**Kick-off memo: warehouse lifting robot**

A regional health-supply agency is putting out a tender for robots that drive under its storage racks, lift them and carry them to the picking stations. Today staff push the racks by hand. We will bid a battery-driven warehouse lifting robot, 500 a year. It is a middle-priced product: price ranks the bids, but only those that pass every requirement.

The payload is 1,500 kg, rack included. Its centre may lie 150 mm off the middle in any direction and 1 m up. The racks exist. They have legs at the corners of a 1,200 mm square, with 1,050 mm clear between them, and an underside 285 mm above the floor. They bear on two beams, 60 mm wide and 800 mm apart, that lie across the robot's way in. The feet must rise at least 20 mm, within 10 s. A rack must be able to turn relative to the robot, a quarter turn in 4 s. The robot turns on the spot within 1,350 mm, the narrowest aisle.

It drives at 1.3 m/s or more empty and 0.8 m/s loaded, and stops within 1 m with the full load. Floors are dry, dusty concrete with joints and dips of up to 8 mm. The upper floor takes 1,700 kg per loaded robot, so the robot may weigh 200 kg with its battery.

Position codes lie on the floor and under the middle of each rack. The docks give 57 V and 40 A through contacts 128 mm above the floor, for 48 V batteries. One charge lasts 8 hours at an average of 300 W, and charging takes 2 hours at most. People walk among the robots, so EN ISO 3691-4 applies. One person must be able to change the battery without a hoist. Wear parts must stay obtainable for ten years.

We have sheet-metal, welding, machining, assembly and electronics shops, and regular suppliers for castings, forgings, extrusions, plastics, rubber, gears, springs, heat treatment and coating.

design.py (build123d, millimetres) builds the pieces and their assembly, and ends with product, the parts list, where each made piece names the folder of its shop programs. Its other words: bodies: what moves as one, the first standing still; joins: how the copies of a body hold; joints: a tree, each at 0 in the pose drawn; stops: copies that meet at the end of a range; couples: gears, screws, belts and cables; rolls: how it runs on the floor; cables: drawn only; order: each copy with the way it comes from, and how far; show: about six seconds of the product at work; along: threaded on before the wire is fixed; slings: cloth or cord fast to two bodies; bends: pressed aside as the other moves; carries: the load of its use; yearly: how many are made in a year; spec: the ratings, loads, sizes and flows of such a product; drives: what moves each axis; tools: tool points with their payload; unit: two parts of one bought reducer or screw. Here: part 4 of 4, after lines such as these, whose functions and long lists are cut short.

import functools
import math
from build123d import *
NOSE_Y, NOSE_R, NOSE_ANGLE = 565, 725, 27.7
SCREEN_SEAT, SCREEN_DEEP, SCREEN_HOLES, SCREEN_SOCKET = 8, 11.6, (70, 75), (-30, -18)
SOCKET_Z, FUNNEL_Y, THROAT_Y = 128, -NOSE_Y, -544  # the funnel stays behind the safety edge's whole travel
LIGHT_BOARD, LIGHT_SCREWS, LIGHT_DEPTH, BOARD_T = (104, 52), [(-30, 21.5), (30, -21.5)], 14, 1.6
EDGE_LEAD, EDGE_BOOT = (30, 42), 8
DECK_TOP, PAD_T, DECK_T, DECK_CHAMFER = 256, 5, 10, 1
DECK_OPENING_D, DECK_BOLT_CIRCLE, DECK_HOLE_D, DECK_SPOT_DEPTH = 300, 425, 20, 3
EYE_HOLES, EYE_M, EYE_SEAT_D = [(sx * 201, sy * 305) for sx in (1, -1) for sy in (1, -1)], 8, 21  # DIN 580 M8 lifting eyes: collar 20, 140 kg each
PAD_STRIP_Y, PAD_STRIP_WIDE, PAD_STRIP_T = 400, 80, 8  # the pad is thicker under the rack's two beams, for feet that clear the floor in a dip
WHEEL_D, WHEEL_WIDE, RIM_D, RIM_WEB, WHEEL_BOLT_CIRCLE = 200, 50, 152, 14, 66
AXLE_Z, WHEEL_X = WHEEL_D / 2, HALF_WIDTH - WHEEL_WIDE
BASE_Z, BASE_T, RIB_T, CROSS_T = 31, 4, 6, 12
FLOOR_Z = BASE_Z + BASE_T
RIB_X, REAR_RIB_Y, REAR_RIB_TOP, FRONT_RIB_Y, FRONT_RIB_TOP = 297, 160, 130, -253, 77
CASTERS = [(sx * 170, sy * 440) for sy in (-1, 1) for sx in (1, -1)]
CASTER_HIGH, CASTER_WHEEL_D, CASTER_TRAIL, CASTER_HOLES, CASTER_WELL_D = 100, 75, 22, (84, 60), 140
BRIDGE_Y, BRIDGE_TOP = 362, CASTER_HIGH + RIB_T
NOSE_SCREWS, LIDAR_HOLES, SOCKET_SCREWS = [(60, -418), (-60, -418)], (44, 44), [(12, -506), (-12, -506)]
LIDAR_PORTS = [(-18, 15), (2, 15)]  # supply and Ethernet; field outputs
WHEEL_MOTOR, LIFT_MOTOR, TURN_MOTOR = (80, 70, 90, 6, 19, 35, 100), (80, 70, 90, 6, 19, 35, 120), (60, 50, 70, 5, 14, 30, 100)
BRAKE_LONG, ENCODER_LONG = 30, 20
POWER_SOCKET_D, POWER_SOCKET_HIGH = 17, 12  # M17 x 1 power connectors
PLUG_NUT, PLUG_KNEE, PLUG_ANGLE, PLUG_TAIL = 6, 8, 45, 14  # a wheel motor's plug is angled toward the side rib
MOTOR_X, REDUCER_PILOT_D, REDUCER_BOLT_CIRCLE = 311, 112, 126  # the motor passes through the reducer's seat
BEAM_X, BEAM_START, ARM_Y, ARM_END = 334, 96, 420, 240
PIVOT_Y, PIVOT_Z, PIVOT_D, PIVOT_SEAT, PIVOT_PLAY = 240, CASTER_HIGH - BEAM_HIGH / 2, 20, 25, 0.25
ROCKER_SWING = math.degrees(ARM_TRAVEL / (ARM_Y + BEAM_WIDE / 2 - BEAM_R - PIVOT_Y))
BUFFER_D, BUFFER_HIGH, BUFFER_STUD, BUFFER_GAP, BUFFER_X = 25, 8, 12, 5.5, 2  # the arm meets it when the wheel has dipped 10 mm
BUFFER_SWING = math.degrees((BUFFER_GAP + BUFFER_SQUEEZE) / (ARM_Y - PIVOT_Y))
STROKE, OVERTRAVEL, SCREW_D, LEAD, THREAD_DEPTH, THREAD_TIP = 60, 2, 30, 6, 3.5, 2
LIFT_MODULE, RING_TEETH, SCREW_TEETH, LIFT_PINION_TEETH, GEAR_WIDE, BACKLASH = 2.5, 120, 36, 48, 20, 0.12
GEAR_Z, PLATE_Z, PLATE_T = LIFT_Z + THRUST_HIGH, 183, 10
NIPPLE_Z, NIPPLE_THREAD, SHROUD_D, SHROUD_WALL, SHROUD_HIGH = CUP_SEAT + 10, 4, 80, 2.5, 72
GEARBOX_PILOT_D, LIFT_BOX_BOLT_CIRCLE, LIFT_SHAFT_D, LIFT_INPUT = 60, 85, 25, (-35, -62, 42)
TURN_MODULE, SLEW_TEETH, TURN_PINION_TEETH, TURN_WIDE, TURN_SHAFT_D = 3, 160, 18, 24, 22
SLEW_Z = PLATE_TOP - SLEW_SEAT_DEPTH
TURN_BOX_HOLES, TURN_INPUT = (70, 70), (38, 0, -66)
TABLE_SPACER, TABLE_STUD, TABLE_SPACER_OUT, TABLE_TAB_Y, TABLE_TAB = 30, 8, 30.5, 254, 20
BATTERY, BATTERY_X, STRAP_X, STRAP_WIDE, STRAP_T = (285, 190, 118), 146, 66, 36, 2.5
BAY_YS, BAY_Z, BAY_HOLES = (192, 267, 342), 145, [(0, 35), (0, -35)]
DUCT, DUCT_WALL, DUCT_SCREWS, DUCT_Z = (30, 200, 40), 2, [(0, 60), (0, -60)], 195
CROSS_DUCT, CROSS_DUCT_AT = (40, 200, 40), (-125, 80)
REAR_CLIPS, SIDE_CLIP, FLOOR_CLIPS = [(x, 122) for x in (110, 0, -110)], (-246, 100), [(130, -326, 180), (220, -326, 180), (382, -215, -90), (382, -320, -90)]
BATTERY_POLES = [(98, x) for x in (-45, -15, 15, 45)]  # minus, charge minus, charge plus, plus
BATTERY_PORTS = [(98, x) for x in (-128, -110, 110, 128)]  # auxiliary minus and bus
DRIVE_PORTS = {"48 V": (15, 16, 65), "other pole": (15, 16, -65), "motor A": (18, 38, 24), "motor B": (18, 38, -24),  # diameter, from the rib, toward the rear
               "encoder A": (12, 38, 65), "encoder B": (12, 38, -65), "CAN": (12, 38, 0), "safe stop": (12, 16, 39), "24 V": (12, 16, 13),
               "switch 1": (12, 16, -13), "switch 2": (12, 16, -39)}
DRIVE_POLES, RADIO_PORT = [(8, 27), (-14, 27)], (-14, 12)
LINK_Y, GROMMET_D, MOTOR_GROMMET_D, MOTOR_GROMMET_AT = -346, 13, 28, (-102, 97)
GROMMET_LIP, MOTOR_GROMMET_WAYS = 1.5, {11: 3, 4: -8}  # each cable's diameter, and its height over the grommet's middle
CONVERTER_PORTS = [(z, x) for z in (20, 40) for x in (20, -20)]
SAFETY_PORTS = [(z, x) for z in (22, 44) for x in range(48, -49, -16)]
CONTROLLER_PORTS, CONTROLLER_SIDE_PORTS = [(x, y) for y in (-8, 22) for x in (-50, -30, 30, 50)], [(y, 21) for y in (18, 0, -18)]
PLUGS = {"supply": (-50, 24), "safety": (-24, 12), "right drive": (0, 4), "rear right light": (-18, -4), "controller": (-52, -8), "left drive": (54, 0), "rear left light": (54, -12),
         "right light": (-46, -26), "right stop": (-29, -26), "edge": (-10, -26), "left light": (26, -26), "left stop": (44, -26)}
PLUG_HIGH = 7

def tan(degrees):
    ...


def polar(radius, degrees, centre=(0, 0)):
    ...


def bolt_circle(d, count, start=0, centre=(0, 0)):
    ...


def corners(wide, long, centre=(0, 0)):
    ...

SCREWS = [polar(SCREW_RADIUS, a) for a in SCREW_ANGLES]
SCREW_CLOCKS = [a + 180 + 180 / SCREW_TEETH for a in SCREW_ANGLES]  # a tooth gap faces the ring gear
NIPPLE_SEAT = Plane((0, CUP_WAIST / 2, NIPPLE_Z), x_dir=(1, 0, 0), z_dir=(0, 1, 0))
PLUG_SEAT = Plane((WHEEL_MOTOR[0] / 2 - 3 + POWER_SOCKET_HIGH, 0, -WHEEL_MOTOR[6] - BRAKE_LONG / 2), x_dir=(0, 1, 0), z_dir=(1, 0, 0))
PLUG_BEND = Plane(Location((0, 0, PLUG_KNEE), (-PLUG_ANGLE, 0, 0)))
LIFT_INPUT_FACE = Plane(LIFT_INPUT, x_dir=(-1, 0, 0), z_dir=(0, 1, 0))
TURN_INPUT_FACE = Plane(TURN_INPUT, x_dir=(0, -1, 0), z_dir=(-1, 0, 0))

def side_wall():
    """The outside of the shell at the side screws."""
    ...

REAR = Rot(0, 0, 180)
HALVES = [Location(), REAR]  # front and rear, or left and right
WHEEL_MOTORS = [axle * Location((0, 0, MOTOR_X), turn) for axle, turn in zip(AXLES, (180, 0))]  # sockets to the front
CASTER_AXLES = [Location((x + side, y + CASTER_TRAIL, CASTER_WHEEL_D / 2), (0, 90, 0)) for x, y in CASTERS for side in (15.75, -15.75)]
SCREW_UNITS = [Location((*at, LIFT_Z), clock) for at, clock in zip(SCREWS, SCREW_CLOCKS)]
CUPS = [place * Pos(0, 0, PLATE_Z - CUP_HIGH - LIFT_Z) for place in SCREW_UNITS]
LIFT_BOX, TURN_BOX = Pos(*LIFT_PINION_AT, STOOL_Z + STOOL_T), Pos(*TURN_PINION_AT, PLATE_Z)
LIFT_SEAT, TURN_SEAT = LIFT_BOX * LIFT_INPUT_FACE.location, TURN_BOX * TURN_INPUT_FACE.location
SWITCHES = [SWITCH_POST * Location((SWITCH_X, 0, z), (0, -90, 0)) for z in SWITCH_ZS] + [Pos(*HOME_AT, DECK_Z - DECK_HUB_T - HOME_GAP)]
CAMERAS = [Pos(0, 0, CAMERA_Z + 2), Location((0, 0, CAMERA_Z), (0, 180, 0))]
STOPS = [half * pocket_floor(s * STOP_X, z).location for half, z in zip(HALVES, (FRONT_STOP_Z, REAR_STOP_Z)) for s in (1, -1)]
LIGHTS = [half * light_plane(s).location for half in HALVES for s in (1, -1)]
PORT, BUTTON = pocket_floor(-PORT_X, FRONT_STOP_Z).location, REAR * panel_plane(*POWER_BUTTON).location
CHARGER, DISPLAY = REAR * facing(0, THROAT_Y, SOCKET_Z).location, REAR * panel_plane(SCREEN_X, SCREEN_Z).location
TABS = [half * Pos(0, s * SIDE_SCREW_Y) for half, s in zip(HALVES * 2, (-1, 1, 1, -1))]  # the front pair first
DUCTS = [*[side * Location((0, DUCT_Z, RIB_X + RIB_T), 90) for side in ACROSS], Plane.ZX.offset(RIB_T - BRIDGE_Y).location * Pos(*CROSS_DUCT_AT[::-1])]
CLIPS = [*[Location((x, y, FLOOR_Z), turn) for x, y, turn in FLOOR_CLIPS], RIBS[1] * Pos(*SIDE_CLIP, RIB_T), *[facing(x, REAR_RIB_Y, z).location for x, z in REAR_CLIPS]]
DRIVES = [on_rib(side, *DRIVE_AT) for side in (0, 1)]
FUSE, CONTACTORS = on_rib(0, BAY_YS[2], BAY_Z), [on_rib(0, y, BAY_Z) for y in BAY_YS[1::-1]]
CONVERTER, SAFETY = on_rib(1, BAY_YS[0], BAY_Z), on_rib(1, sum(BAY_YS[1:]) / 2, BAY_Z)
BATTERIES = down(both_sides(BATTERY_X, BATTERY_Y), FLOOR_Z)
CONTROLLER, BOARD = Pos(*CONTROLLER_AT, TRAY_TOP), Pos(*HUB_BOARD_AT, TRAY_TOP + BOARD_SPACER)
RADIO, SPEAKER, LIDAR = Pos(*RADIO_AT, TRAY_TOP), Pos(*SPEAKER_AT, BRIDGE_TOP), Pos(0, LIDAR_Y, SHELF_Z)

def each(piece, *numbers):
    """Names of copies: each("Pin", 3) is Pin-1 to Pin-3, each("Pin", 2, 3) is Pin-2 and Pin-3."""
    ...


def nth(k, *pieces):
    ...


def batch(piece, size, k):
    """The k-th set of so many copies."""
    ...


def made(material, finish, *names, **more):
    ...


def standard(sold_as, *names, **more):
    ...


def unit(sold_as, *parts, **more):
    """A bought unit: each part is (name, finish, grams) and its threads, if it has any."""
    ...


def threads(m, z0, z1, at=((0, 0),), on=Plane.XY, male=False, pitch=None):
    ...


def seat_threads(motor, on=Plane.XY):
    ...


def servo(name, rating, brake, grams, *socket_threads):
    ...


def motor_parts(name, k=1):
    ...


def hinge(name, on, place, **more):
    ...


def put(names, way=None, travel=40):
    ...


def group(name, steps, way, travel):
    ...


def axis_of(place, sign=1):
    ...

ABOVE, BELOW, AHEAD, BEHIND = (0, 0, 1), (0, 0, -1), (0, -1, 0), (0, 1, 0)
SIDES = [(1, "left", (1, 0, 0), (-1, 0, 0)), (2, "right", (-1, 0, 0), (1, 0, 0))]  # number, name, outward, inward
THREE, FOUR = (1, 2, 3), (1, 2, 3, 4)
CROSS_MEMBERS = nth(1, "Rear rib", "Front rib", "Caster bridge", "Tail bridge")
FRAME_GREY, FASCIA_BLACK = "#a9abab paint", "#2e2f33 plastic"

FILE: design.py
def rocker_steps(k, outside, inside):
    rocker = [put(f"Rocker beam-{k}"), put(f"Pivot boss-{k}", outside, 70), put(f"Wheel carrier-{k}", AHEAD), put(f"Mitre plate-{k}", BEHIND, 60), put(f"Rocker arm-{k}", inside, 60),
              put(f"Arm cap-{k}", inside), put(f"Caster pad-{k}", ABOVE), put(f"Pivot bush-{2 * k - 1}", outside), put(f"Pivot bush-{2 * k}", inside)]
    gearmotor = [put(nth(k, "Wheel reducer", "Wheel reducer input", "Wheel reducer hub")),
                 put([*motor_parts("Wheel motor", k), f"Wheel motor rotor-{k}"], inside, 60), put(batch("Motor screw", 4, k), inside, 170)]
    return [*group(f"rocker {k}", rocker, ABOVE, 200), put(f"Pivot pin-{k}", inside, 90), put(batch("Pin screw", 2, k), inside),
            *group(f"buffered bar {k}", [put(f"Limit bar-{k}"), put(f"Limit buffer-{k}", BELOW)], ABOVE, 60), put(batch("Limit screw", 2, k), inside),
            *group(f"gearmotor {k}", gearmotor, outside, 270), put(batch("Reducer screw", 6, k), inside, 210), put(f"Motor plug-{k}", AHEAD),
            *group(f"wheel {k}", [put(f"Wheel rim-{k}"), put(f"Wheel tread-{k}", outside, 60)], outside, 60), put(batch("Wheel screw", 6, k), outside)]


def screw_unit_steps(k):
    geared = [put(f"Lift screw-{k}"), put(f"Gear key-{k}", (*polar(1, SCREW_CLOCKS[k - 1]), 0), 20), put(f"Screw gear-{k}", BELOW, 70),
              put(nth(k, "Thrust bearing washer", "Thrust bearing seat"), BELOW, 50)]
    return [*group(f"screw unit {k}", geared, ABOVE, 80), put(nth(k, "Screw bearing inner ring", "Screw bearing outer ring"), BELOW), put(f"Locknut-{k}", BELOW),
            put(f"Lower stop spring-{k}", ABOVE, 110)]


def nut_steps(k):
    return [{"group": f"nut {k}", "steps": [put(f"Lift nut-{k}"), put(f"Nut cup-{k}", ABOVE), put(batch("Cup screw", 4, k), BELOW),
                                            put(f"Grease nipple-{k}", axis_of(CUPS[k - 1] * NIPPLE_SEAT.location))]},
            {**put(f"@nut {k}", ABOVE, 108), "lead": LEAD, "at": [*SCREWS[k - 1], 0]},
            *[put(name, ABOVE) for name in nth(k, "Upper stop spring", "Stop washer", "Stop screw")]]


def fascia_steps(end):
    steps = []
    for k in (2 * end - 1, 2 * end):
        back = axis_of(LIGHTS[k - 1], -1)
        steps += [put(f"Light lens-{k}", back), put(f"Light board-{k}", back), put(batch("Light screw", 2, k), back),
                  put(nth(k, "Stop button", "Stop cap"), axis_of(STOPS[k - 1]), 50), put(f"Stop nut-{k}", axis_of(STOPS[k - 1], -1))]
    return steps


# ================================================================ cables
RED, BLACK, ORANGE, GREY, GREEN, YELLOW = (f"{colour} rubber" for colour in ("red", "black", "orange", "grey", "green", "yellow"))
X, Y, Z = Vector(1, 0, 0), Vector(0, 1, 0), Vector(0, 0, 1)


def lead(place, at, way, straight, body="frame"):
    """A cable's end: the body, the point on the unit, and the first corner."""
    return body, (place * Pos(at)).position, (place * Pos(Vector(at) + way * straight)).position


def port(place, spot, face, straight):
    """A socket that looks along its unit's y."""
    return lead(place, (spot[1], face - 1.5, spot[0]), Y, straight + 1.5)


def drive_port(side, name, straight):
    _, z, x = DRIVE_PORTS[name]
    return port(DRIVES[side], (z, -x if side else x), 42, straight)


def drive_pole(side, k, rear, straight):
    way = X if rear != side else -X
    return lead(DRIVES[side], way * 82.5 + (0, *DRIVE_POLES[k]), way, straight + 1.5)


def battery_port(k, spot, straight):
    return port(BATTERIES[k], spot, BATTERY[1] / 2 + 8, straight)


def safety_port(k, straight):
    return port(SAFETY, SAFETY_PORTS[k], 30, straight)


def converter_port(k, straight):
    return port(CONVERTER, CONVERTER_PORTS[k], 34, straight)


def controller_port(k, straight):
    return lead(CONTROLLER, (*CONTROLLER_PORTS[k], 37.5), Z, straight + 1.5)


def controller_side(k, straight):
    y, z = CONTROLLER_SIDE_PORTS[k]
    return lead(CONTROLLER, (-68.5, -y, z), -X, straight + 1.5)


def board_plug(name, straight):
    return lead(BOARD, (*PLUGS[name], BOARD_T), Z, PLUG_HIGH + straight)


def motor_power(place, motor, straight, body="frame"):
    return lead(place, (motor[0] / 2 + POWER_SOCKET_HIGH - 1.5, 0, 22 - motor[6]), X, straight, body)


def motor_signal(place, motor, straight, body="frame"):
    return lead(place, (34.5, 0, -motor[6] - BRAKE_LONG - ENCODER_LONG / 2), X, straight, body)


def stud(place, x, way, straight):
    """A ring lug on a main terminal."""
    return lead(place, way * 5.5 + (x, 0, 61), way, straight)


def coil(k):
    way = (X + Y).normalized()
    return lead(CONTACTORS[k], way * 31.5 + Z * 20, way, 14)


def behind(place, depth, straight, x=0):
    return lead(place, (x, 0, -depth), -Z, straight)


def light(k):
    return behind(LIGHTS[k], LIGHT_DEPTH + BOARD_T, PLUG_HIGH + 13)


def lidar_port(k, straight):
    y, z = LIDAR_PORTS[k]
    return lead(LIDAR, (-34.5, -y, z), -X, straight + 1.5)


def side_duct(side, lane):
    """Corners for one of nine lanes, from the front to the rear through the duct on the left (1) or right (-1) rib."""
    x, z = side * (RIB_X + RIB_T + 11 + 10 * (lane % 3)), DUCT_Z + 8 * (lane // 3 - 1)
    return [(x, y, z) for y in (-DUCT[1] / 2 - 12, DUCT[1] / 2 + 12)]


def bundle(lane):
    """A cable's place in a clip: one in the middle, seven round it."""
    return polar(6.5, lane * 360 / 7) if lane else (0, 0)


def cross_duct(lane):
    """Down behind the electronics tray, and to the right through the duct on the caster bridge."""
    x, y, z = -4 + 8 * (2 - lane % 3), 27 - BRIDGE_Y + 10 * (lane // 3), CROSS_DUCT_AT[1] + 11 * (lane % 3 - 1)
    return [(x, y, 188 + 4 * lane), (x, y, z), (12 - RIB_X + bundle(lane)[0], y, z)]


def right_clip(lane):
    """Rearward along the right rib, and up over it."""
    across, high = bundle(lane)
    x, z = 12 - RIB_X + across, SIDE_CLIP[1] + high
    return [(x, SIDE_CLIP[0] - 32, z), (x, -206 - high, z), (x, -206 - high, 152 + across)]


def left_clips(lane):
    """Rearward along the floor outside the left drive, and up to the duct."""
    across, high = bundle(lane)
    x, z = FLOOR_CLIPS[2][0] + across, FLOOR_Z + 12 + high
    return [(x, -360 + high, 160), (x, -360 + high, z), (x, -160 - high, z), (x - 12, -160 - high, 165)]


def rear_clips(lane):
    """From the left bay to the right one along the rear rib, ahead of the batteries."""
    y, step = REAR_RIB_Y - 8 - 4.5 * (lane % 2), 4.5 * (lane // 2 - 1)
    left = [(RIB_X + 26, y, 204 + step), (RIB_X - 10 - step, y, 204 + step), (RIB_X - 10 - step, y, REAR_CLIPS[0][1] + step)]
    return left + [(-x, y, z) for x, y, z in left[::-1]]


def travel_loop(y, across, rise_x):
    """From the lift, whose stroke the upper run follows, down to the two clips on the floor and up beside the left rib."""
    floor_y, z = FLOOR_CLIPS[0][1] + across, FLOOR_Z + 12
    return [(56, y, 152), (56, floor_y, z), (rise_x, floor_y, z), (rise_x, floor_y, 164)]


def waypoint(body, at, way):
    return [body, [round(v, 2) for v in at], [round(v, 4) for v in way]]


def cable(d, finish, start, *rest, tied=False):
    """Runs from one lead round corners on the frame to another lead. Corners have a radius of 3.5 d or more; next to a moving end the cable hangs free.

    A tied cable's first corner moves with its unit.
    """
    *between, end = rest
    route = [*start[1:], *map(Vector, between), *end[:0:-1]]
    ways = [(b - a).normalized() for a, b in zip(route, route[1:])]
    through = [(start[0], route[0], ways[0])]
    for k, (corner, before, after) in list(enumerate(zip(route[1:], ways, ways[1:])))[start[0] != "frame" and not tied:]:
        if angle := round(before.get_angle(after)):
            body, setback = "frame" if k else start[0], d * (0.4 + 3.1 * tan(angle / 2))
            through += [(body, corner - before * setback, before), (body, corner + after * setback, after)]
    through.append((end[0], route[-1], ways[-1]))
    return {"d": d, "finish": finish, "through": [waypoint(*point) for point in through]}


def rocker_cable(d, finish, start, out_x, *rest):
    """Hangs in a free arc from a wheel motor to the grommet that grips it, and turns at out_x beyond the side rib."""
    (body, at, toward), y, z = start, MOTOR_GROMMET_AT[0], MOTOR_GROMMET_AT[1] + MOTOR_GROMMET_WAYS[d]
    run = cable(d, finish, ("frame", Vector(math.copysign(RIB_X - GROMMET_LIP, out_x), y, z), Vector(out_x, y, z)), *rest)
    return {**run, "through": [waypoint(body, at, (toward - at).normalized()), *run["through"]]}


POWER_CABLES = [
    cable(8, RED, battery_port(0, BATTERY_POLES[0], 44), battery_port(1, BATTERY_POLES[3], 44)),  # the modules in series
    cable(8, RED, battery_port(0, BATTERY_POLES[3], 38), stud(FUSE, 20, X, 34)),
    cable(8, RED, stud(FUSE, -20, -X, 10), stud(CONTACTORS[0], 14, X, 10)),
    cable(8, RED, stud(CONTACTORS[0], -14, -X, 10), stud(CONTACTORS[1], 14, X, 10)),
    cable(8, RED, stud(CONTACTORS[1], -14, Y, 38.5), side_duct(1, 1)[1], drive_port(0, "48 V", 63)),
    cable(8, BLACK, battery_port(1, BATTERY_POLES[0], 38), (-374, 398, 146), (-374, 175, 186), side_duct(-1, 1)[1], drive_port(1, "48 V", 63)),
    *[cable(8, colour, drive_pole(0, k, False, 47), drive_pole(1, k, False, 47)) for k, colour in enumerate((RED, BLACK))],
    *[cable(6, colour, battery_port(k, BATTERY_POLES[2 - k], 50), (s * (BATTERY_X + 15), 462, SOCKET_Z), behind(CHARGER, 58, 24, -11 * s)) for k, s, colour in ((0, 1, RED), (1, -1, BLACK))],
    cable(4, RED, port(FUSE, (20, 19), 28, 26.5), *rear_clips(0), converter_port(1, 20.5)),
    cable(4, BLACK, battery_port(1, BATTERY_PORTS[0], 26), (-372, 380, 170), (-372, 172, 197), converter_port(2, 18)),
    cable(4, GREY, converter_port(3, 18), safety_port(7, 22)),
    cable(5, GREY, board_plug("supply", 50), *cross_duct(2), *right_clip(2), *side_duct(-1, 4), converter_port(0, 21)),
    cable(4, GREY, board_plug("controller", 42), controller_port(3, 20)),
    cable(4, GREY, board_plug("left drive", 17), (330, -392, 163), (330, -300, 148), drive_port(0, "24 V", 22)),
    cable(4, GREY, board_plug("right drive", 58), *cross_duct(4), *right_clip(4), drive_port(1, "24 V", 20)),
]
MOTOR_CABLES = [
    *[rocker_cable(11, ORANGE, lead(WHEEL_MOTORS[k] * PLUG_SEAT.location * PLUG_BEND.location, (0, 0, PLUG_TAIL), Z, 1, body), s * 343,
                   (s * 341, MOTOR_GROMMET_AT[0], 178), drive_port(k, "motor A", 52)) for k, s, body in ((0, 1, "left suspension"), (1, -1, "right suspension"))],
    *[rocker_cable(4, GREEN, motor_signal(WHEEL_MOTORS[k], WHEEL_MOTOR, 1, body), s * 354, (s * 354, -120, 146), drive_port(k, "encoder A", 20))
      for k, s, body in ((0, 1, "left suspension"), (1, -1, "right suspension"))],
    cable(11, ORANGE, motor_power(LIFT_SEAT, LIFT_MOTOR, 52), (-262, -256, 188), drive_port(1, "motor B", 62)),
    cable(4, GREEN, motor_signal(LIFT_SEAT, LIFT_MOTOR, 55), drive_port(1, "encoder B", 24)),
    cable(9, ORANGE, motor_power(TURN_SEAT, TURN_MOTOR, 43, "lift"), *travel_loop(-330, -4.5, 286), drive_port(0, "motor B", 38), tied=True),
    cable(4, GREEN, motor_signal(TURN_SEAT, TURN_MOTOR, 30, "lift"), *travel_loop(-320, 2.5, 278), drive_port(0, "encoder B", 30), tied=True),
]
SIGNAL_CABLES = [
    cable(4, GREEN, controller_port(7, 16), (80, -358, 184), (130, -358, 165), (358, -352, 165), (358, -250, 146), drive_port(0, "CAN", 20)),
    cable(4, GREEN, controller_port(0, 32), *cross_duct(3), *right_clip(3), drive_port(1, "CAN", 20)),
    cable(4, GREEN, controller_port(1, 24), *cross_duct(1), *right_clip(1), *side_duct(-1, 5), safety_port(8, 28)),
    cable(4, GREEN, battery_port(0, BATTERY_PORTS[1], 26), battery_port(1, BATTERY_PORTS[3], 26)),
    cable(4, GREEN, battery_port(1, BATTERY_PORTS[1], 28), (-320, 392, 199), safety_port(6, 24)),
    cable(4, GREY, behind(CHARGER, 58, 30), (-96, 456, SOCKET_Z), (-96, 420, 142), battery_port(1, BATTERY_PORTS[2], 34)),
    cable(4, GREEN, lidar_port(0, 62), controller_side(0, 32)),
    cable(4, GREEN, behind(PORT, 24, 18, 3), (-195, -428, 153), (-108, -428, 150), controller_side(1, 38)),
    cable(4, GREEN, controller_port(2, 18), (72, -414, 186), (105, -411, 163), (330, -411, 163), *left_clips(1), *side_duct(1, 8), (330, 385, 211), (250, 430, 148),
          (152, 505, 148), lead(DISPLAY, (*SCREEN_SOCKET, 1.5 - SCREEN_DEEP), -Z, 22)),
    cable(4, GREY, lead(SPEAKER, (27, 0, 18), X, 40), (-112, -420, 124), controller_side(2, 42)),
    cable(3, GREEN, controller_port(6, 28), (70, -405, 196), (84, -420, 166), (100, -484, 166), lead(RADIO, (RADIO_PORT[0], -32.5, RADIO_PORT[1]), -Y, 60)),
    cable(4, GREEN, lead(CAMERAS[0], (13, -25.5, 15), -Y, 35), (-56, -130, 141), (-56, -300, 141), (-30, -340, 188), controller_port(5, 20)),
    cable(4, GREEN, lead(CAMERAS[1], (13, -25.5, 15), -Y, 35), (-63, -115, 130), (-63, -300, 130), (-50, -340, 188), controller_port(4, 20)),
    cable(4, GREY, lead(SWITCHES[0], (0, 0, -62), -Z, 20), (-262, -258, 146), drive_port(1, "switch 2", 20)),
    cable(4, GREY, lead(SWITCHES[1], (0, 0, -62), -Z, 20), (-292, -258, 160), drive_port(1, "switch 1", 30)),
    cable(3, GREY, lead(SWITCHES[2], (0, -4, -60), -Y, 82, "lift"), *travel_loop(-314, 6.5, 272), drive_port(0, "switch 2", 28), tied=True),
    cable(4, GREY, light(0), (260, -477, 138), (178, -455, 160), board_plug("left light", 14)),
    cable(4, GREY, light(1), (-260, -477, 138), (-150, -447, 138), (-95, -447, 146), (80, -447, 146), board_plug("right light", 12)),
    cable(4, GREY, board_plug("rear right light", 62), *cross_duct(5), *right_clip(5), *side_duct(-1, 6), (-310, 385, 211), (-262, 440, 140), (-260, 477, 138), light(2)),
    cable(4, GREY, board_plug("rear left light", 17), (325, -404, 163), *left_clips(3), *side_duct(1, 7), (324, 385, 211), (262, 440, 140), (260, 477, 138), light(3)),
]
SAFETY_CABLES = [
    cable(4, YELLOW, behind(STOPS[0], 28, 16), (215, -445, 162), board_plug("left stop", 16)),
    cable(4, YELLOW, behind(STOPS[1], 28, 16), (-235, -454, 146), (104, -454, 146), board_plug("right stop", 11)),
    cable(4, YELLOW, lead(HALVES[0], (EDGE_LEAD[0], EDGE_BOOT - NOSE_Y, EDGE_LEAD[1]), Y, 53), (86, -470, 42), (86, -470, 158), (142, -462, 160), board_plug("edge", 14)),
    cable(6, YELLOW, board_plug("safety", 42), *cross_duct(0), *right_clip(0), *side_duct(-1, 7), safety_port(0, 36)),
    cable(4, YELLOW, lidar_port(1, 70), (-210, -440, 138), (-282, -370, 136), *right_clip(7), *side_duct(-1, 8), safety_port(9, 36)),
    cable(4, YELLOW, behind(PORT, 24, 18, -3), (-288, -376, 138), *right_clip(6), *side_duct(-1, 2), (-333, 240, 192), safety_port(10, 42)),  # rescue
    cable(4, YELLOW, drive_port(1, "safe stop", 74), *side_duct(-1, 3), (-311, 215, 218), safety_port(1, 43)),
    cable(4, YELLOW, drive_port(0, "safe stop", 74), *side_duct(1, 3), *rear_clips(1), safety_port(2, 28)),
    cable(4, YELLOW, behind(STOPS[2], 28, 16), (-347, 400, 195), safety_port(13, 24)),
    cable(4, YELLOW, behind(STOPS[3], 28, 16), (312, 390, 208), *rear_clips(5), (-338, 210, 218), safety_port(11, 44)),
    cable(4, YELLOW, lead(REAR, (EDGE_LEAD[0], EDGE_BOOT - NOSE_Y, EDGE_LEAD[1]), Y, 44), (-235, 513, 38), (-345, 469, 38), (-384, 390, 38), (-376, 345, 206), safety_port(12, 32)),
    *[cable(1.5, colour, lead(BUTTON, (0, up, -12), -Z, 9), (-150, 520, 150 + up), (-240, 430, 150 + up), (-318, 400, 208 + up),
            port(SAFETY * Pos(up, 0), SAFETY_PORTS[5], 30, 33 + up)) for up, colour in ((3, RED), (0, BLACK))],
    *[cable(4, GREY, coil(k), (323, y + 32, 204), *rear_clips(2 + k), safety_port(4 - k, 31)) for k, y in enumerate(BAY_YS[1::-1])],
]


product = {
    "name": "Warehouse lifting robot, 1500 kg",
    "yearly": 500,
    "pieces": {
        **made("structural steel S355", FRAME_GREY, "Base plate", "Side rib", "Rear rib", "Front rib", "Caster bridge", "Tail bridge", "Caster gusset", "End post", "Shell tab", "Pivot doubler"),
        **made("structural steel S355", "#55585c paint", "Wheel carrier", "Rocker beam", "Mitre plate", "Rocker arm", "Arm cap", "Caster pad", "Pivot boss"),
        **made("mild steel S235", FRAME_GREY, "Front band", "Rear band", "Pivot cheek"),
        **made("mild steel S235", "#55585c paint", "Wheel guard"),
        **made("structural steel S355", "zinc steel", "Lifting plate", "Gearbox stool", "Nose bracket", "Limit bar"),
        **made("mild steel S235", "zinc steel", "Bearing retainer", "End washer", "Switch bracket", "Camera bridge", "Battery strap"),
        **made("steel C45", "steel", "Pivot pin", "Guide post", "Lift screw"),
        **made("steel C45", "blackened steel", "Screw gear", "Lift pinion", "Turn pinion", "Ring gear", "Stop washer"),
        **made("aluminium 6061-T6", "#77797b paint", "Wheel rim"),
        **made("aluminium 6061-T6", "aluminium", "Lift base", "Nut cup", "Ring hub", "Stool pillar", "Guide sleeve"),
        **made("aluminium 6061-T6", "#26272a paint", "Deck"),
        **made("aluminium 5052-H32", "aluminium", "Rating plate", "Electronics tray"),
        **made("aluminium 5052-H32", "#26272a paint", "Table cover"),
        **made("phosphor bronze", "bronze", "Lift nut"),
        **made("rubber PU", "#b8702c rubber", "Wheel tread"),
        **made("rubber NBR", "#47474a rubber", "Deck pad"),
        **made("ABS", "white paint", "Front shell", "Rear shell"),
        **made("ABS", FASCIA_BLACK, "Front fascia", "Rear fascia", "Well liner", "Gear cover", "Screw shroud"),
        **made("acetal (POM)", "black plastic", "Nip guard"),
        **made("PC", "#9fdcff plastic", "Light lens"),
        **made("FR4", "green plastic", "Light board", "Distribution board"),

        **servo("Wheel motor", "750 W 2.4 Nm", 4, 3200, threads(POWER_SOCKET_D, 0, -PLUG_NUT - 2, on=PLUG_SEAT, male=True, pitch=1)),
        **unit("angled power plug M17 x 1, 45 degrees, with cable gland", ("Motor plug", "nickel", 45, threads(POWER_SOCKET_D, -PLUG_NUT, 0, pitch=1))),
        **servo("Lift motor", "1000 W 3.18 Nm", 4, 3800), **servo("Turn motor", "600 W 1.91 Nm", 2, 2000),
        **unit("planetary hub reducer 20:1, taper roller bearings for 800 kg, lip seal",
               ("Wheel reducer", "blackened steel", 2500, seat_threads(WHEEL_MOTOR), threads(6, 37, 47, bolt_circle(REDUCER_BOLT_CIRCLE, 6))),
               ("Wheel reducer input", "steel", 300), ("Wheel reducer hub", "blackened steel", 2000, threads(8, 85, 73, bolt_circle(WHEEL_BOLT_CIRCLE, 6, 30)))),
        **unit("hypoid right-angle gearbox 40:1, 130 Nm rated, 200 Nm peak, 260 Nm in an emergency stop",
               ("Lift gearbox", "aluminium", 2900, seat_threads(LIFT_MOTOR, LIFT_INPUT_FACE), threads(8, 0, 13, bolt_circle(LIFT_BOX_BOLT_CIRCLE, 4, 45))),
               ("Lift gearbox input", "steel", 230), ("Lift gearbox output", "steel", 650, threads(8, -34.5, -17))),
        **unit("right-angle planetary gearbox 40:1, 90 Nm",
               ("Turn gearbox", "aluminium", 2400, seat_threads(TURN_MOTOR, TURN_INPUT_FACE), threads(6, 0, -12, corners(*TURN_BOX_HOLES))),
               ("Turn gearbox input", "steel", 110), ("Turn gearbox output", "steel", 700, threads(8, 36.5, 19))),
        **unit("four-point ball slewing bearing 340 x 486 x 40, 160 teeth of module 3, sealed", ("Slewing inner ring", "steel", 8650),
               ("Slewing outer ring", "blackened steel", 13300, threads(10, 40, 20, bolt_circle(DECK_BOLT_CIRCLE, 8)))),
        **unit("thrust ball bearing 51106", ("Thrust bearing seat", "steel", 42), ("Thrust bearing washer", "steel", 22)),
        **unit("ball bearing 61824-2RS", ("Ring bearing inner ring", "steel", 260), ("Ring bearing outer ring", "steel", 300)),
        **unit("taper roller bearing 32004 X, 20 x 42 x 15", ("Screw bearing inner ring", "steel", 64), ("Screw bearing outer ring", "steel", 34)),
        **unit("disc spring EN 16983 70 x 35.5 x 3", ("Lower stop spring", "blackened steel", 66)),
        **unit("disc spring EN 16983 40 x 20.4 x 2.5", ("Upper stop spring", "blackened steel", 18)),
        **unit("polyurethane buffer 25 x 8, 90 Shore A, with M6 stud", ("Limit buffer", "#c9a227 rubber", 12, threads(6, 0, BUFFER_STUD, male=True)), material="rubber"),
        **unit("round bellows of polyurethane-coated fabric, 674 x 706, 5 to 95 long, with self-adhesive hook-and-loop tape", ("Bellows", "black fabric", 200), material="fabric"),
        **unit("self-adhesive EPDM foam pad 200 x 24 x 4", ("Battery pad", "black rubber", 3), material="foam"),
        **unit("rubber blanking plug for a 44 mm hole", ("Floor plug", "black rubber", 6), material="rubber"),
        **unit("twin-wheel swivel castor 75 mm, 600 kg", ("Caster plate", "zinc steel", 480), ("Caster fork", "zinc steel", 500), ("Caster wheel", "steel", 400), ("Caster tyre", "#9c2230 plastic", 45)),
        **unit("graphite-plugged flanged bronze bush 20 x 25 x 22", ("Pivot bush", "bronze", 38)),
        **unit("grease nipple DIN 71412 A M6, short thread", ("Grease nipple", "zinc steel", 3, threads(6, 0, -NIPPLE_THREAD, male=True))),
        **unit("graphite-plugged bronze bush 25 x 32 x 40", ("Guide bush", "bronze", 105)),
        **unit("parallel key DIN 6885 AB 8 x 7 x 14", ("Gear key", "steel", 6)),
        **unit("heavy washer DIN 7349 8.4 x 21 x 4", ("Pillar washer", "zinc steel", 9)),
        **unit("self-locking shaft nut KM4, M20 x 1", ("Locknut", "steel", 20, threads(20, 0, -6, pitch=1))),

        **unit("LiFePO4 battery module 24 V 50 Ah in a steel case, for use in series, with protection board (BMS), thermistor and a fused, switched charge port", ("Battery", "#23272e paint", 11000)),

        **unit("two-channel servo drive 48 V, 2 x 35 A, 70 A peak, with safe torque off, separately fed brake outputs, precharge and braking chopper", ("Servo drive", "dark grey paint", 900)),
        **unit("DC contactor 48 V 150 A, coil 24 V, with feedback contact", ("Contactor", "black plastic", 350)),
        **unit("fuse holder 80 V with slow fuses of 80 A and 10 A", ("Fuse holder", "black plastic", 150)),
        **unit("DC converter 48 V to 24 V, 240 W", ("Converter", "aluminium", 400)),
        **unit("safety controller 24 V, two channels, with timed 4 A relay outputs", ("Safety controller", "yellow plastic", 350)),
        **unit("navigation controller 24 V 15 W, with inertial sensor", ("Main controller", "aluminium", 600)),
        **unit("wireless client 2.4 and 5 GHz, 24 V 3 W", ("Radio", "dark grey paint", 120)),
        **unit("touch screen 4.3 inch, 24 V 2 W", ("Touch screen", "#1d2128 plastic", 110)),
        **unit("loudspeaker 8 ohm 3 W", ("Speaker", "black plastic", 70)),
        **unit("2D lidar 270 degrees, with two protective-field outputs, 24 V 3 W", ("Lidar body", "#c4c5c0 paint", 160, threads(3, 0, 8, corners(*LIDAR_HOLES))), ("Lidar head", "#101012 plastic", 50)),
        **unit("code reading camera with ring light, 24 V 3 W", ("Code camera", "black paint", 120)),
        **unit("inductive proximity sensor M12 x 1, 4 mm on all metals (factor 1), NPN, 24 V", ("Proximity switch", "nickel", 30, threads(12, -2, -58, male=True, pitch=1))),
        **unit("safety edge, EPDM switch strip with 8k2 end resistor, 24 V", ("Safety edge", "black rubber", 200)),
        **unit("rubber grommet 9 mm, for a 13 mm hole", ("Grommet", "black rubber", 1)),
        **unit("split rubber grommet that grips cables of 11 and 4 mm, for a 28 mm hole", ("Motor grommet", "black rubber", 6), material="rubber"),
        **unit("nylon cable clip 20 mm, screw-on", ("Cable clip", "black plastic", 2)),
        **unit("slotted wiring duct 30 x 40 with lid, PVC, 200 long", ("Wiring duct", "grey plastic", 44), ("Duct lid", "grey plastic", 17)),
        **unit("slotted wiring duct 40 x 40 with lid, PVC, 200 long", ("Cross duct", "grey plastic", 50), ("Cross duct lid", "grey plastic", 22)),
        **unit("toughened glass disc 110 x 3, anti-reflective", ("Camera window", "clear", 71)),
        **unit("thin nut M12 x 1", ("Switch nut", "nickel", 4, threads(12, 0, 4, pitch=1))),
        **unit("docking socket 60 V 50 A, 2 + 2 poles, with brass inserts", ("Charging socket", "black plastic", 60, threads(4, 10, 2, [(THROAT_Y - y, x) for x, y in SOCKET_SCREWS], Plane.ZX)),
               ("Charging pin", "nickel", 2.5), ("Signal pin", "brass", 0.1)),
        **unit("emergency stop button 16 mm, 2 NC contacts, 24 V", ("Stop button", "#e2a818 plastic", 16, threads(16, 0, -12, male=True, pitch=1)), ("Stop cap", "#d8232f plastic", 6)),
        **unit("panel nut M16 x 1", ("Stop nut", "black plastic", 1, threads(16, 0, -3, pitch=1))),
        **unit("service socket 19 mm with rubber cap", ("Service port", "nickel", 25, threads(19, 0, -12, male=True, pitch=1)), ("Port cap", "black rubber", 4)),
        **unit("panel nut M19 x 1", ("Port nut", "nickel", 4, threads(19, 0, -3, pitch=1))),
        **unit("stainless push button 12 mm, 24 V", ("Power button", "stainless steel", 12, threads(12, 0, -12, male=True, pitch=0.75))),
        **unit("panel nut M12 x 0.75", ("Button nut", "nickel", 2, threads(12, 0, -3, pitch=0.75))),
        **unit("nylon blanking screw M8", ("Eye plug", "#8f9092 plastic", 3, threads(EYE_M, 0, -DECK_T, male=True))),
        **unit("self-adhesive label strip with pull tabs", ("Label strip", "#d6d2ca plastic", 8), ("Label tab", "#a5772a plastic", 1)),
        **unit("hexagon spacer M5 x 30, female at both ends", ("Ledge spacer", "zinc steel", 10, threads(5, 0, 10), threads(5, 30, 20))),
        **unit("hexagon spacer M5 x 40, male and female", ("Lug spacer", "zinc steel", 17, threads(5, 0, -BASE_T, male=True), threads(5, 40, 30))),
        **unit("hexagon spacer M5 x 30, male and female", ("Table spacer", "zinc steel", 13, threads(5, 0, -TABLE_STUD, male=True), threads(5, 30, 20))),
        **unit("hexagon spacer M5 x 18, male and female", ("Tray spacer", "zinc steel", 8, threads(5, 0, -6, male=True), threads(5, 18, 8))),
        **unit("hexagon spacer M3 x 8, male and female", ("Board spacer", "brass", 2, threads(3, 0, -4, male=True), threads(3, 8, 2))),

        # Every screw in tapped metal goes in with medium thread-locker.
        **standard("ISO4762 M3x8", "Lidar screw"), **standard("ISO4762 M4x10", "Socket screw"), **standard("ISO4762 M4x16", "Camera screw", "Fascia screw", finish="blackened steel"),
        **standard("ISO4762 M4x35", "Nip screw"), **standard("ISO4762 M5x10", "Bay screw"), **standard("ISO4762 M5x45", "Retainer screw"),
        **standard("ISO4762 M5x20", "Turn motor screw"), **standard("ISO4762 M6x20", "Motor screw", "Cup screw"),
        **standard("ISO4762 M6x35", "Reducer screw"), **standard("ISO4762 M8x16", "Wheel screw", finish="blackened steel"), **standard("ISO4762 M8x35", "Slewing screw"),
        **standard("ISO4762 M8x70", "Pillar screw"), **standard("ISO4762 M10x20", "Pad screw"), **standard("ISO4762 M10x25", "Caster screw"),
        **standard("ISO7380 M3x6", "Board screw"), **standard("ISO7380 M4x6", "Cover screw"), **standard("ISO7380 M4x8", "Unit screw"), **standard("ISO7380 M4x10", "Liner screw"),
        **standard("ISO7380 M5x8", "Tab screw", "Foot screw", "Strap screw", "Duct screw", "Pin screw", "Shell screw", finish="zinc steel"),
        **standard("ISO7380 M5x10", "Ledge screw", "Spacer screw", "Lug screw", "Table screw", finish="zinc steel"), **standard("ISO7380 M5x12", "Tray screw"),
        **standard("ISO7380 M6x10", "Nose screw"), **standard("ISO7380 M8x16", "Gearbox screw", "End screw", "Limit screw"),
        **standard("ISO7380 M5x6", "Clip screw"), **standard("ISO7380 M8x20", "Base screw"),
        **standard("ISO7380 M10x35", "Deck screw", finish="blackened steel"), **standard("ISO10642 M6x20", "Plate screw"), **standard("ISO10642 M10x20", "Stop screw"),
        **standard("TAPPING 2.9x9.5", "Light screw", "Screen screw"), **standard("TAPPING 4.2x16", "Boss screw"),
        **standard("ISO7040 M10", "Caster nut"), **standard("ISO10511 M4", "Camera nut", "Fascia nut"), **standard("ISO2338 8x20", "Dowel"),
    },
    "bodies": {
        "frame": ["Base plate-1"],
        **{f"{side} suspension": [*nth(k, "Wheel carrier", "Rocker beam", "Mitre plate", "Rocker arm", "Arm cap", "Caster pad", "Pivot boss", "Wheel reducer", "Motor plug"),
                                  *motor_parts("Wheel motor", k), f"Caster plate-{k + 2}", *batch("Pivot bush", 2, k), *batch("Pad screw", 4, k),
                                  *batch("Reducer screw", 6, k), *batch("Motor screw", 4, k)] for k, side, *_ in SIDES},
        **{f"{side} wheel": [*nth(k, "Wheel reducer hub", "Wheel rim", "Wheel tread"), *batch("Wheel screw", 6, k)] for k, side, *_ in SIDES},
        **{f"{side} rotor": nth(k, "Wheel motor rotor", "Wheel reducer input") for k, side, *_ in SIDES},
        **{f"caster {k}": [f"Caster fork-{k}"] for k in FOUR},
        **{f"caster wheel {k}": nth(k, "Caster wheel", "Caster tyre") for k in range(1, 9)},
        "lift": [*nth(1, "Lifting plate", "Slewing inner ring", "Turn gearbox", "Well liner"), *motor_parts("Turn motor"), *each("Turn motor screw", 4),
                 *each("Lift nut", 3), *each("Nut cup", 3), *each("Grease nipple", 3), *each("Cup screw", 12), *each("Guide sleeve", 4), *each("Guide bush", 4), *each("Plate screw", 32),
                 *each("Slewing screw", 12), *each("Liner screw", 6), "Proximity switch-3", *each("Switch nut", 5, 6), "Nip guard-1", *each("Nip screw", 2), "Camera window-2",
                 "Table cover-1", *each("Table spacer", 6), *each("Table screw", 6)],
        **{f"screw {k}": nth(k, "Lift screw", "Screw gear", "Gear key", "Thrust bearing washer", "Screw bearing inner ring", "Locknut",
                             "Lower stop spring", "Upper stop spring", "Stop washer", "Stop screw") for k in THREE},
        "ring gear": nth(1, "Ring gear", "Ring bearing outer ring"),
        "lift pinion": ["Lift pinion-1", "Lift gearbox output-1", "End washer-1", "End screw-1"],
        "lift rotor": nth(1, "Lift motor rotor", "Lift gearbox input"),
        "deck": [*nth(1, "Deck", "Deck pad", "Slewing outer ring", "Rating plate", "Label strip"), *each("Label tab", 2), *each("Deck screw", 8), *each("Eye plug", 4)],
        "turn pinion": ["Turn pinion-1", "Turn gearbox output-1", "End washer-2", "End screw-2"],
        "turn rotor": nth(1, "Turn motor rotor", "Turn gearbox input"),
    },
    "joins": [
        # MIG welds in a fixture: a butt weld at each wheel carrier; fillets, continuous on the rockers and at the front rib, gussets, cheeks and bridges, stitched elsewhere
        *[[name, "Base plate-1", "weld"] for name in (*each("Side rib", 2), *CROSS_MEMBERS, *nth(1, "Front band", "Rear band"), *each("Pivot cheek", 2),
                                                      *each("End post", 4), *each("Caster gusset", 4))],
        *[[gusset, "Caster bridge-1", "weld"] for gusset in each("Caster gusset", 4)],
        *[[name, f"Side rib-{k}", "weld"] for k in (1, 2) for name in (*CROSS_MEMBERS, f"Pivot doubler-{k}")],
        *[[*nth(k, "Pivot cheek", "Pivot doubler"), "weld"] for k in (1, 2)],
        *[[name, f"Rocker beam-{k}", "weld"] for k in (1, 2) for name in nth(k, "Wheel carrier", "Pivot boss", "Mitre plate")],
        *[[name, f"Rocker arm-{k}", "weld"] for k in (1, 2) for name in nth(k, "Mitre plate", "Arm cap", "Caster pad")],
        *[[*nth(k, "Caster pad", "Arm cap"), "weld"] for k in (1, 2)],
        *[[tab, "Rear band-1", "weld"] for tab in each("Shell tab", 3, 4)],
        ["Safety edge-1", "Front band-1", "glue"], ["Safety edge-2", "Rear band-1", "glue"],
        ["Camera window-1", "Lift base-1", "glue"], ["Camera window-2", "Well liner-1", "glue"],
        ["Deck pad-1", "Deck-1", "glue"], ["Rating plate-1", "Deck-1", "glue"], ["Label strip-1", "Deck pad-1", "glue"],
        *[[tab, "Label strip-1", "glue"] for tab in each("Label tab", 2)],
        *[[f"Wheel tread-{k}", f"Wheel rim-{k}", "overmould"] for k in (1, 2)],
        *[[shroud, "Gear cover-1", "glue"] for shroud in each("Screw shroud", 3)],
        *[[f"Pivot bush-{k}", f"Pivot boss-{(k + 1) // 2}", "press"] for k in FOUR],
        *[[f"Guide bush-{k}", f"Guide sleeve-{k}", "press"] for k in FOUR],
        *[[post, "Lift base-1", "press"] for post in each("Guide post", 4)],
        *[[f"{part}-{k}", f"Lift screw-{k}", "press"] for k in THREE for part in ("Thrust bearing washer", "Screw bearing inner ring")],
        ["Ring bearing outer ring-1", "Ring gear-1", "press"], *[[pin, "Lift base-1", "press"] for pin in each("Dowel", 2)],
        *[[plug, "Base plate-1", "press"] for plug in each("Floor plug", 3)], *[[*nth(k, "Motor grommet", "Side rib"), "press"] for k in (1, 2)],
        *[[*nth(k, "Lower stop spring", "Screw gear"), "rests"] for k in THREE],
        *[[pad, wall, "glue"] for pad, wall in zip(each("Battery pad", 4), 2 * nth(1, "Rear rib", "Tail bridge"))],
        *[["Bellows-1", seat, "glue"] for seat in nth(1, "Front shell", "Rear shell", "Table cover")],
    ],
    "slings": [["Bellows-1", "frame", "lift"]],
    "bends": [nth(k, "Limit buffer", "Rocker arm") for k in (1, 2)],
    "joints": [
        *[hinge(f"{side} suspension", "frame", Location((out[0] * BEAM_X, PIVOT_Y, PIVOT_Z), (0, 90, 0)), range=[-ROCKER_SWING, BUFFER_SWING]) for _, side, out, _ in SIDES],
        *[hinge(f"{side} {part}", f"{side} suspension", Location((out[0] * x, 0, AXLE_Z), (0, 90, 0))) for _, side, out, _ in SIDES for part, x in (("wheel", WHEEL_X + 15), ("rotor", MOTOR_X))],
        *[hinge(f"caster {k}", on, Pos(*at, CASTER_HIGH - 12)) for k, on, at in zip(FOUR, ("frame", "frame", "left suspension", "right suspension"), CASTERS)],
        *[hinge(f"caster wheel {k}", f"caster {(k + 1) // 2}", axle) for k, axle in enumerate(CASTER_AXLES, 1)],
        # the drive slows by its encoder, and the limit switches end the stroke of 60; the stop springs lie beyond them
        {"name": "lift", "type": "slide", "on": "frame", "moves": "lift", "at": [0, 0, PLATE_Z], "axis": ABOVE, "range": [-OVERTRAVEL, STROKE + OVERTRAVEL]},
        *[hinge(f"screw {k}", "frame", place) for k, place in enumerate(SCREW_UNITS, 1)],
        hinge("ring gear", "frame", Pos(0, 0, GEAR_Z + 8)), hinge("lift pinion", "frame", LIFT_BOX), hinge("lift rotor", "frame", LIFT_SEAT),
        hinge("deck", "lift", Pos(0, 0, SLEW_Z + 20)), hinge("turn pinion", "lift", TURN_BOX), hinge("turn rotor", "lift", TURN_SEAT),
    ],
    "stops": [
        {"joint": "lift", "at": -OVERTRAVEL, "between": nth(1, "Lift nut", "Lower stop spring")},
        {"joint": "lift", "at": STROKE + OVERTRAVEL, "between": nth(1, "Lift nut", "Upper stop spring")},
        *[{"joint": f"{side} suspension", "at": at, "between": nth(k, "Rocker arm", other)} for k, side, *_ in SIDES
          for at, other in ((-ROCKER_SWING, "Side rib"), (BUFFER_SWING, "Limit buffer"))],
    ],
    "couples": [
        *[{"follows": f"{side} rotor", "drive": f"{side} wheel", "ratio": -20, "between": nth(k, "Wheel reducer input", "Wheel reducer hub"), "unit": True} for k, side, *_ in SIDES],
        *[{"follows": f"screw {k}", "drive": "lift", "ratio": -360 / LEAD, "between": nth(k, "Lift screw", "Lift nut")} for k in THREE],
        {"follows": "ring gear", "drive": "screw 1", "ratio": -SCREW_TEETH / RING_TEETH, "between": nth(1, "Ring gear", "Screw gear")},
        {"follows": "lift pinion", "drive": "ring gear", "ratio": -RING_TEETH / LIFT_PINION_TEETH, "between": nth(1, "Lift pinion", "Ring gear")},
        {"follows": "lift rotor", "drive": "lift pinion", "ratio": 40, "between": nth(1, "Lift gearbox input", "Lift gearbox output"), "unit": True},
        {"follows": "turn pinion", "drive": "deck", "ratio": -SLEW_TEETH / TURN_PINION_TEETH, "between": nth(1, "Turn pinion", "Slewing outer ring")},
        {"follows": "turn rotor", "drive": "turn pinion", "ratio": 40, "between": nth(1, "Turn gearbox input", "Turn gearbox output"), "unit": True},
    ],
    "drives": [
        # 2.4 Nm motors and 20:1 hub reducers; 143 rpm at the wheel is 1.5 m/s, empty. With 1500 kg it runs at 1 m/s, gathers speed at 0.3 m/s2, and a tread slips
        # from 103 Nm on a dusty floor (friction 0.4) or 180 Nm on a clean one; the peak serves to swing the casters round on the spot, which takes 65 to 100 Nm
        *[{"joint": f"{side} wheel", "by": nth(k, "Wheel motor", "Wheel motor rotor"), "rated": 45, "peak": 120, "speed": 860, "brake": True} for k, side, *_ in SIDES],
        # a 3.18 Nm motor and 30:1 in all give the screws 76 Nm at 100 rpm; 1500 kg take 52 Nm at a thread friction of 0.17, and 68 Nm at 0.24;
        # the drive's limit of 45 A sets the peak, at 165 Nm out of the gearbox
        {"joint": "lift", "by": nth(1, "Lift motor", "Lift motor rotor"), "rated": 22000, "peak": 34000, "speed": 10, "brake": True},
        # a 1.91 Nm motor, a 40:1 gearbox and 18 teeth on 160
        {"joint": "deck", "by": nth(1, "Turn motor", "Turn motor rotor"), "rated": 575, "peak": 1100, "speed": 50, "brake": True},
    ],
    "tools": [{"on": "Deck-1", "at": [0, 0, DECK_TOP + PAD_STRIP_T], "payload_kg": 1500}],
    "rolls": {"along": AHEAD, "wheels": [["left wheel", "Wheel tread-1"], ["right wheel", "Wheel tread-2"], *[[f"caster wheel {k}", f"Caster tyre-{k}"] for k in range(1, 9)]]},
    # 48 V rail: two 24 V 50 Ah modules in series, slow 80 A fuse, two contactors in series, both servo drives; 16 mm2 throughout; 35 A driving, 95 A for seconds.
    # Charging, 57 V 40 A, 8 mm2: docking socket, the first module's charge plus, the series link, the second module's charge minus, and back.
    #   The socket's signal pins go to the battery bus, and its power pins are dead until the dock answers there.
    # 24 V rail: converter behind its own 10 A fuse, ahead of the contactors, 4 A; it feeds the safety controller and the distribution board,
    #   whose fuses feed the main controller, the logic of each drive, and the four lights.
    # Left drive: left wheel motor (20 A, 55 A peak), turn motor (16 A, 32 A peak) and the deck's home switch.
    # Right drive: right wheel motor, lift motor (21 A for the 6 s of a stroke, 45 A peak) and both lift limit switches.
    # Each motor has an orange cable for its phases and its brake (4 x 2.5 + 2 x 0.5 mm2; the turn motor 4 x 1.5), and a green one for its encoder.
    #   Those of the wheel motors and the turn motor are drag-chain cables.
    # Main controller: lidar, both cameras, radio, touch screen and service port (supply and Ethernet in one cable each), speaker, and CAN to drives, safety controller and batteries.
    # Safety controller: four stop buttons, two safety edges (the front ones by way of the distribution board), and the lidar's two field outputs.
    #   Its relays alone feed both contactor coils and, by a yellow cable to each drive, the torque enables and the 24 V of all four brakes (0.5 A each).
    #   A button or an edge opens them at once: the brakes fall in and stop 1700 kg from 1 m/s in 0.5 m. The lidar's field, 1 m deep, opens them after the drives have braked.
    #   Backward, where only the edge watches, the controller allows a creep for docking.
    # Rescue: 24 V from a hold-to-run pendant on the service port passes the safety controller's relays to the wheel brakes, so that a dead robot can be pushed.
    # Power button: its two wires pass through the safety controller's terminals to the battery bus, and switch both modules on and off.
    "cables": POWER_CABLES + MOTOR_CABLES + SIGNAL_CABLES + SAFETY_CABLES,
    "order": [
        put("Base plate-1"), put(nth(1, "Rear rib", "Front rib") + each("Caster gusset", 4), ABOVE), put(nth(1, "Caster bridge", "Tail bridge"), ABOVE, 80),
        put(each("Side rib", 2), ABOVE, 120), put(each("Pivot doubler", 2), ABOVE, 180), put(each("Pivot cheek", 2), ABOVE, 180),
        put(each("End post", 4), ABOVE, 100), put("Front band-1", ABOVE, 160), put("Rear band-1", ABOVE, 160), put(each("Shell tab", 3, 4), ABOVE),
        put(each("Shell tab", 2), ABOVE), *[put(batch("Tab screw", 2, k), outside) for k, _, outside, _ in SIDES],
        put(each("Grommet", 4) + each("Motor grommet", 2), (1, 0, 0), 20),
        *[step for k, _, outside, inside in SIDES for step in rocker_steps(k, outside, inside)],
        *[{"put": [*nth(k, "Caster plate", "Caster fork"), *batch("Caster wheel", 2, k), *batch("Caster tyre", 2, k)], "from": BELOW, "travel": 90} for k in FOUR],
        put(each("Caster screw", 8) + each("Pad screw", 8), BELOW, 110), put(each("Caster nut", 8), ABOVE),
        *[put(names, axis_of(duct), 50) for k, duct in enumerate(DUCTS[:2], 1) for names in (f"Wiring duct-{k}", batch("Duct screw", 2, k), f"Duct lid-{k}")],
        *[put(names, BEHIND, 50) for names in ("Cross duct-1", batch("Duct screw", 2, 3), "Cross duct lid-1")],
        *[put(name, axis_of(clip), 30) for k, clip in enumerate(CLIPS[:5], 1) for name in nth(k, "Cable clip", "Clip screw")],
        *group("lift unit", [
            put("Lift base-1"), put(each("Dowel", 2), BELOW), put(["Ring hub-1", *each("Guide post", 4)], ABOVE),
            *group("ring gear and bearing", [put("Ring gear-1"), put(nth(1, "Ring bearing inner ring", "Ring bearing outer ring"), BELOW)], ABOVE, 40),
            put("Bearing retainer-1", ABOVE), put(each("Retainer screw", 2, 3) + each("Retainer screw", 5, 6), ABOVE, 60),
            *[step for k in THREE for step in screw_unit_steps(k)],  # keyways toward the ring gear, which times the three threads
            *group("shrouded cover", [put("Gear cover-1"), put(each("Screw shroud", 3), ABOVE)], ABOVE, 170),
            put(each("Cover screw", 2), ABOVE), *[step for k in THREE for step in nut_steps(k)],
            put(each("Stool pillar", 3), ABOVE, 60),
            *group("lift drive", [put(nth(1, "Lift gearbox", "Lift gearbox input", "Lift gearbox output")), put("Gearbox stool-1", BELOW, 50), put(each("Gearbox screw", 4), BELOW),
                                  put("Lift pinion-1", BELOW), put("End washer-1", BELOW), put("End screw-1", BELOW),
                                  put([*motor_parts("Lift motor"), "Lift motor rotor-1"], AHEAD, 60), put(batch("Motor screw", 4, 3), AHEAD, 190)], ABOVE, 140),
            put(each("Pillar washer", 3), ABOVE, 110), put(each("Pillar screw", 3), ABOVE, 170),
            *group("cameras", [put("Camera bridge-1"), put("Code camera-1", ABOVE), put("Code camera-2", BELOW), put(each("Camera screw", 2), ABOVE, 60),
                               put(each("Camera nut", 2), BELOW)], ABOVE, 120),
            put(["Retainer screw-1", "Retainer screw-4"], ABOVE, 60)], ABOVE, 200),
        put(each("Base screw", 10), BELOW), put(["Camera window-1", *each("Floor plug", 3)], BELOW),
        *group("limit switches", [put("Switch bracket-1"), put(each("Proximity switch", 2), AHEAD), put(["Switch nut-1", "Switch nut-3"], BEHIND),
                                  put(["Switch nut-2", "Switch nut-4"], AHEAD, 50)], ABOVE, 200),
        put(each("Wheel guard", 2), ABOVE, 200), put(each("Foot screw", 6), ABOVE, 200),
        put(each("Cable clip", 6, 8), ABOVE), *[put(name, AHEAD, 34) for name in each("Clip screw", 6, 8)],
        put([*each("Servo drive", 2), *each("Contactor", 2), *nth(1, "Fuse holder", "Converter", "Safety controller")], ABOVE, 160),
        *[put(batch("Bay screw", 10, k), outside, 70) for k, _, outside, _ in SIDES],
        put(each("Battery pad", 4), ABOVE, 130),
        # in service, with the lift raised and its strap off, a module is lifted 85 mm by its handle and drawn out over the rocker, to the rear
        put(each("Battery", 2), ABOVE, 200), put(each("Battery strap", 2), ABOVE, 130), put(["Strap screw-1", "Strap screw-3"], ABOVE), put(["Strap screw-2", "Strap screw-4"], AHEAD, 20),
        *group("lidar", [put("Nose bracket-1"), put(nth(1, "Lidar body", "Lidar head") + each("Ledge spacer", 2), ABOVE),
                         put(each("Lidar screw", 4) + each("Spacer screw", 2), BELOW)], ABOVE, 100),
        *group("charging port", [put("Nose bracket-2"), put(["Charging socket-1", *each("Charging pin", 2), *each("Signal pin", 2)], BELOW), put(each("Socket screw", 2), ABOVE),
                                 put(each("Ledge spacer", 3, 4), ABOVE), put(each("Spacer screw", 3, 4), BELOW)], ABOVE, 100),
        put(each("Nose screw", 4), ABOVE), put(each("Lug spacer", 4) + each("Tray spacer", 4), ABOVE), put("Electronics tray-1", ABOVE, 100), put(each("Tray screw", 4), ABOVE),
        put([*nth(1, "Main controller", "Radio", "Speaker"), *each("Board spacer", 4)], ABOVE, 100), put(each("Unit screw", 8), ABOVE),
        put("Distribution board-1", ABOVE), put(each("Board screw", 4), ABOVE),
        *group("lifting table", [
            put("Lifting plate-1"), put(each("Guide sleeve", 4), BELOW), put(each("Guide bush", 4), BELOW, 50),
            put(nth(1, "Turn gearbox", "Turn gearbox input", "Turn gearbox output"), BELOW, 60), put(each("Plate screw", 13, 32), ABOVE),
            put([*motor_parts("Turn motor"), "Turn motor rotor-1"], (1, 0, 0), 60), put(each("Turn motor screw", 4), (1, 0, 0), 170),
            put("Proximity switch-3", ABOVE), put("Switch nut-5", ABOVE, 50), put("Switch nut-6", BELOW)], ABOVE, 160),
        put(each("Plate screw", 12), ABOVE),
        put("Well liner-1", ABOVE, 70), put(each("Liner screw", 6), ABOVE), put("Camera window-2", ABOVE, 70),
        put(nth(1, "Slewing inner ring", "Slewing outer ring"), ABOVE, 60), put(each("Slewing screw", 12), ABOVE, 60),
        put("Turn pinion-1", ABOVE), put("End washer-2", ABOVE), put("End screw-2", ABOVE), put("Nip guard-1", ABOVE), put(each("Nip screw", 2), ABOVE, 50),
        put("Safety edge-1", AHEAD, 200), put("Safety edge-2", BEHIND, 200),
        *group("front panel", [put("Front fascia-1"), *fascia_steps(1), put(nth(1, "Service port", "Port cap"), axis_of(PORT), 50), put("Port nut-1", axis_of(PORT, -1))], AHEAD, 130),
        put(each("Fascia screw", 2), AHEAD), put(each("Fascia nut", 2), BEHIND, 15),
        *group("rear panel", [put("Rear fascia-1"), *fascia_steps(2), put("Power button-1", axis_of(BUTTON)), put("Button nut-1", axis_of(BUTTON, -1)),
                              put("Touch screen-1", axis_of(DISPLAY, -1)), put(each("Screen screw", 4), axis_of(DISPLAY, -1))], BEHIND, 130),
        put(each("Boss screw", 2), AHEAD, 25), put(each("Lug screw", 4), ABOVE, 120),
        put("Front shell-1", ABOVE, 200), put("Rear shell-1", ABOVE, 200), put(each("Ledge screw", 4), ABOVE),
        *[put(batch("Shell screw", 2, k), axis_of(tab * side_wall().location)) for k, tab in enumerate(TABS, 1)],
        put(each("Table spacer", 6), ABOVE, 50), put("Table cover-1", ABOVE), put(each("Table screw", 6), ABOVE), put("Bellows-1", ABOVE),
        *group("faced deck", [put("Deck-1"), put("Deck pad-1", ABOVE), put(["Rating plate-1", *each("Eye plug", 4)], ABOVE), put(["Label strip-1", *each("Label tab", 2)], ABOVE)], ABOVE, 40),
        put(each("Deck screw", 8), ABOVE),
    ],
    "show": [{"light": True, "seconds": 0.3}, {"move": {"roll": 400}, "seconds": 1.2}, {"move": {"lift": STROKE}, "seconds": 1.3}, {"move": {"deck": 90}, "seconds": 1.8},
             {"move": {"roll": 800}, "seconds": 1.2}, {"move": {"lift": 0}, "seconds": 1.2}],
    "carries": [{"on": ["Deck pad-1"], "newtons": 14715}],
    "spec": {"size": [820, 1150, 264], "grams": 200000, "volts": 48, "watts": 300, "run_hours": 8},
}
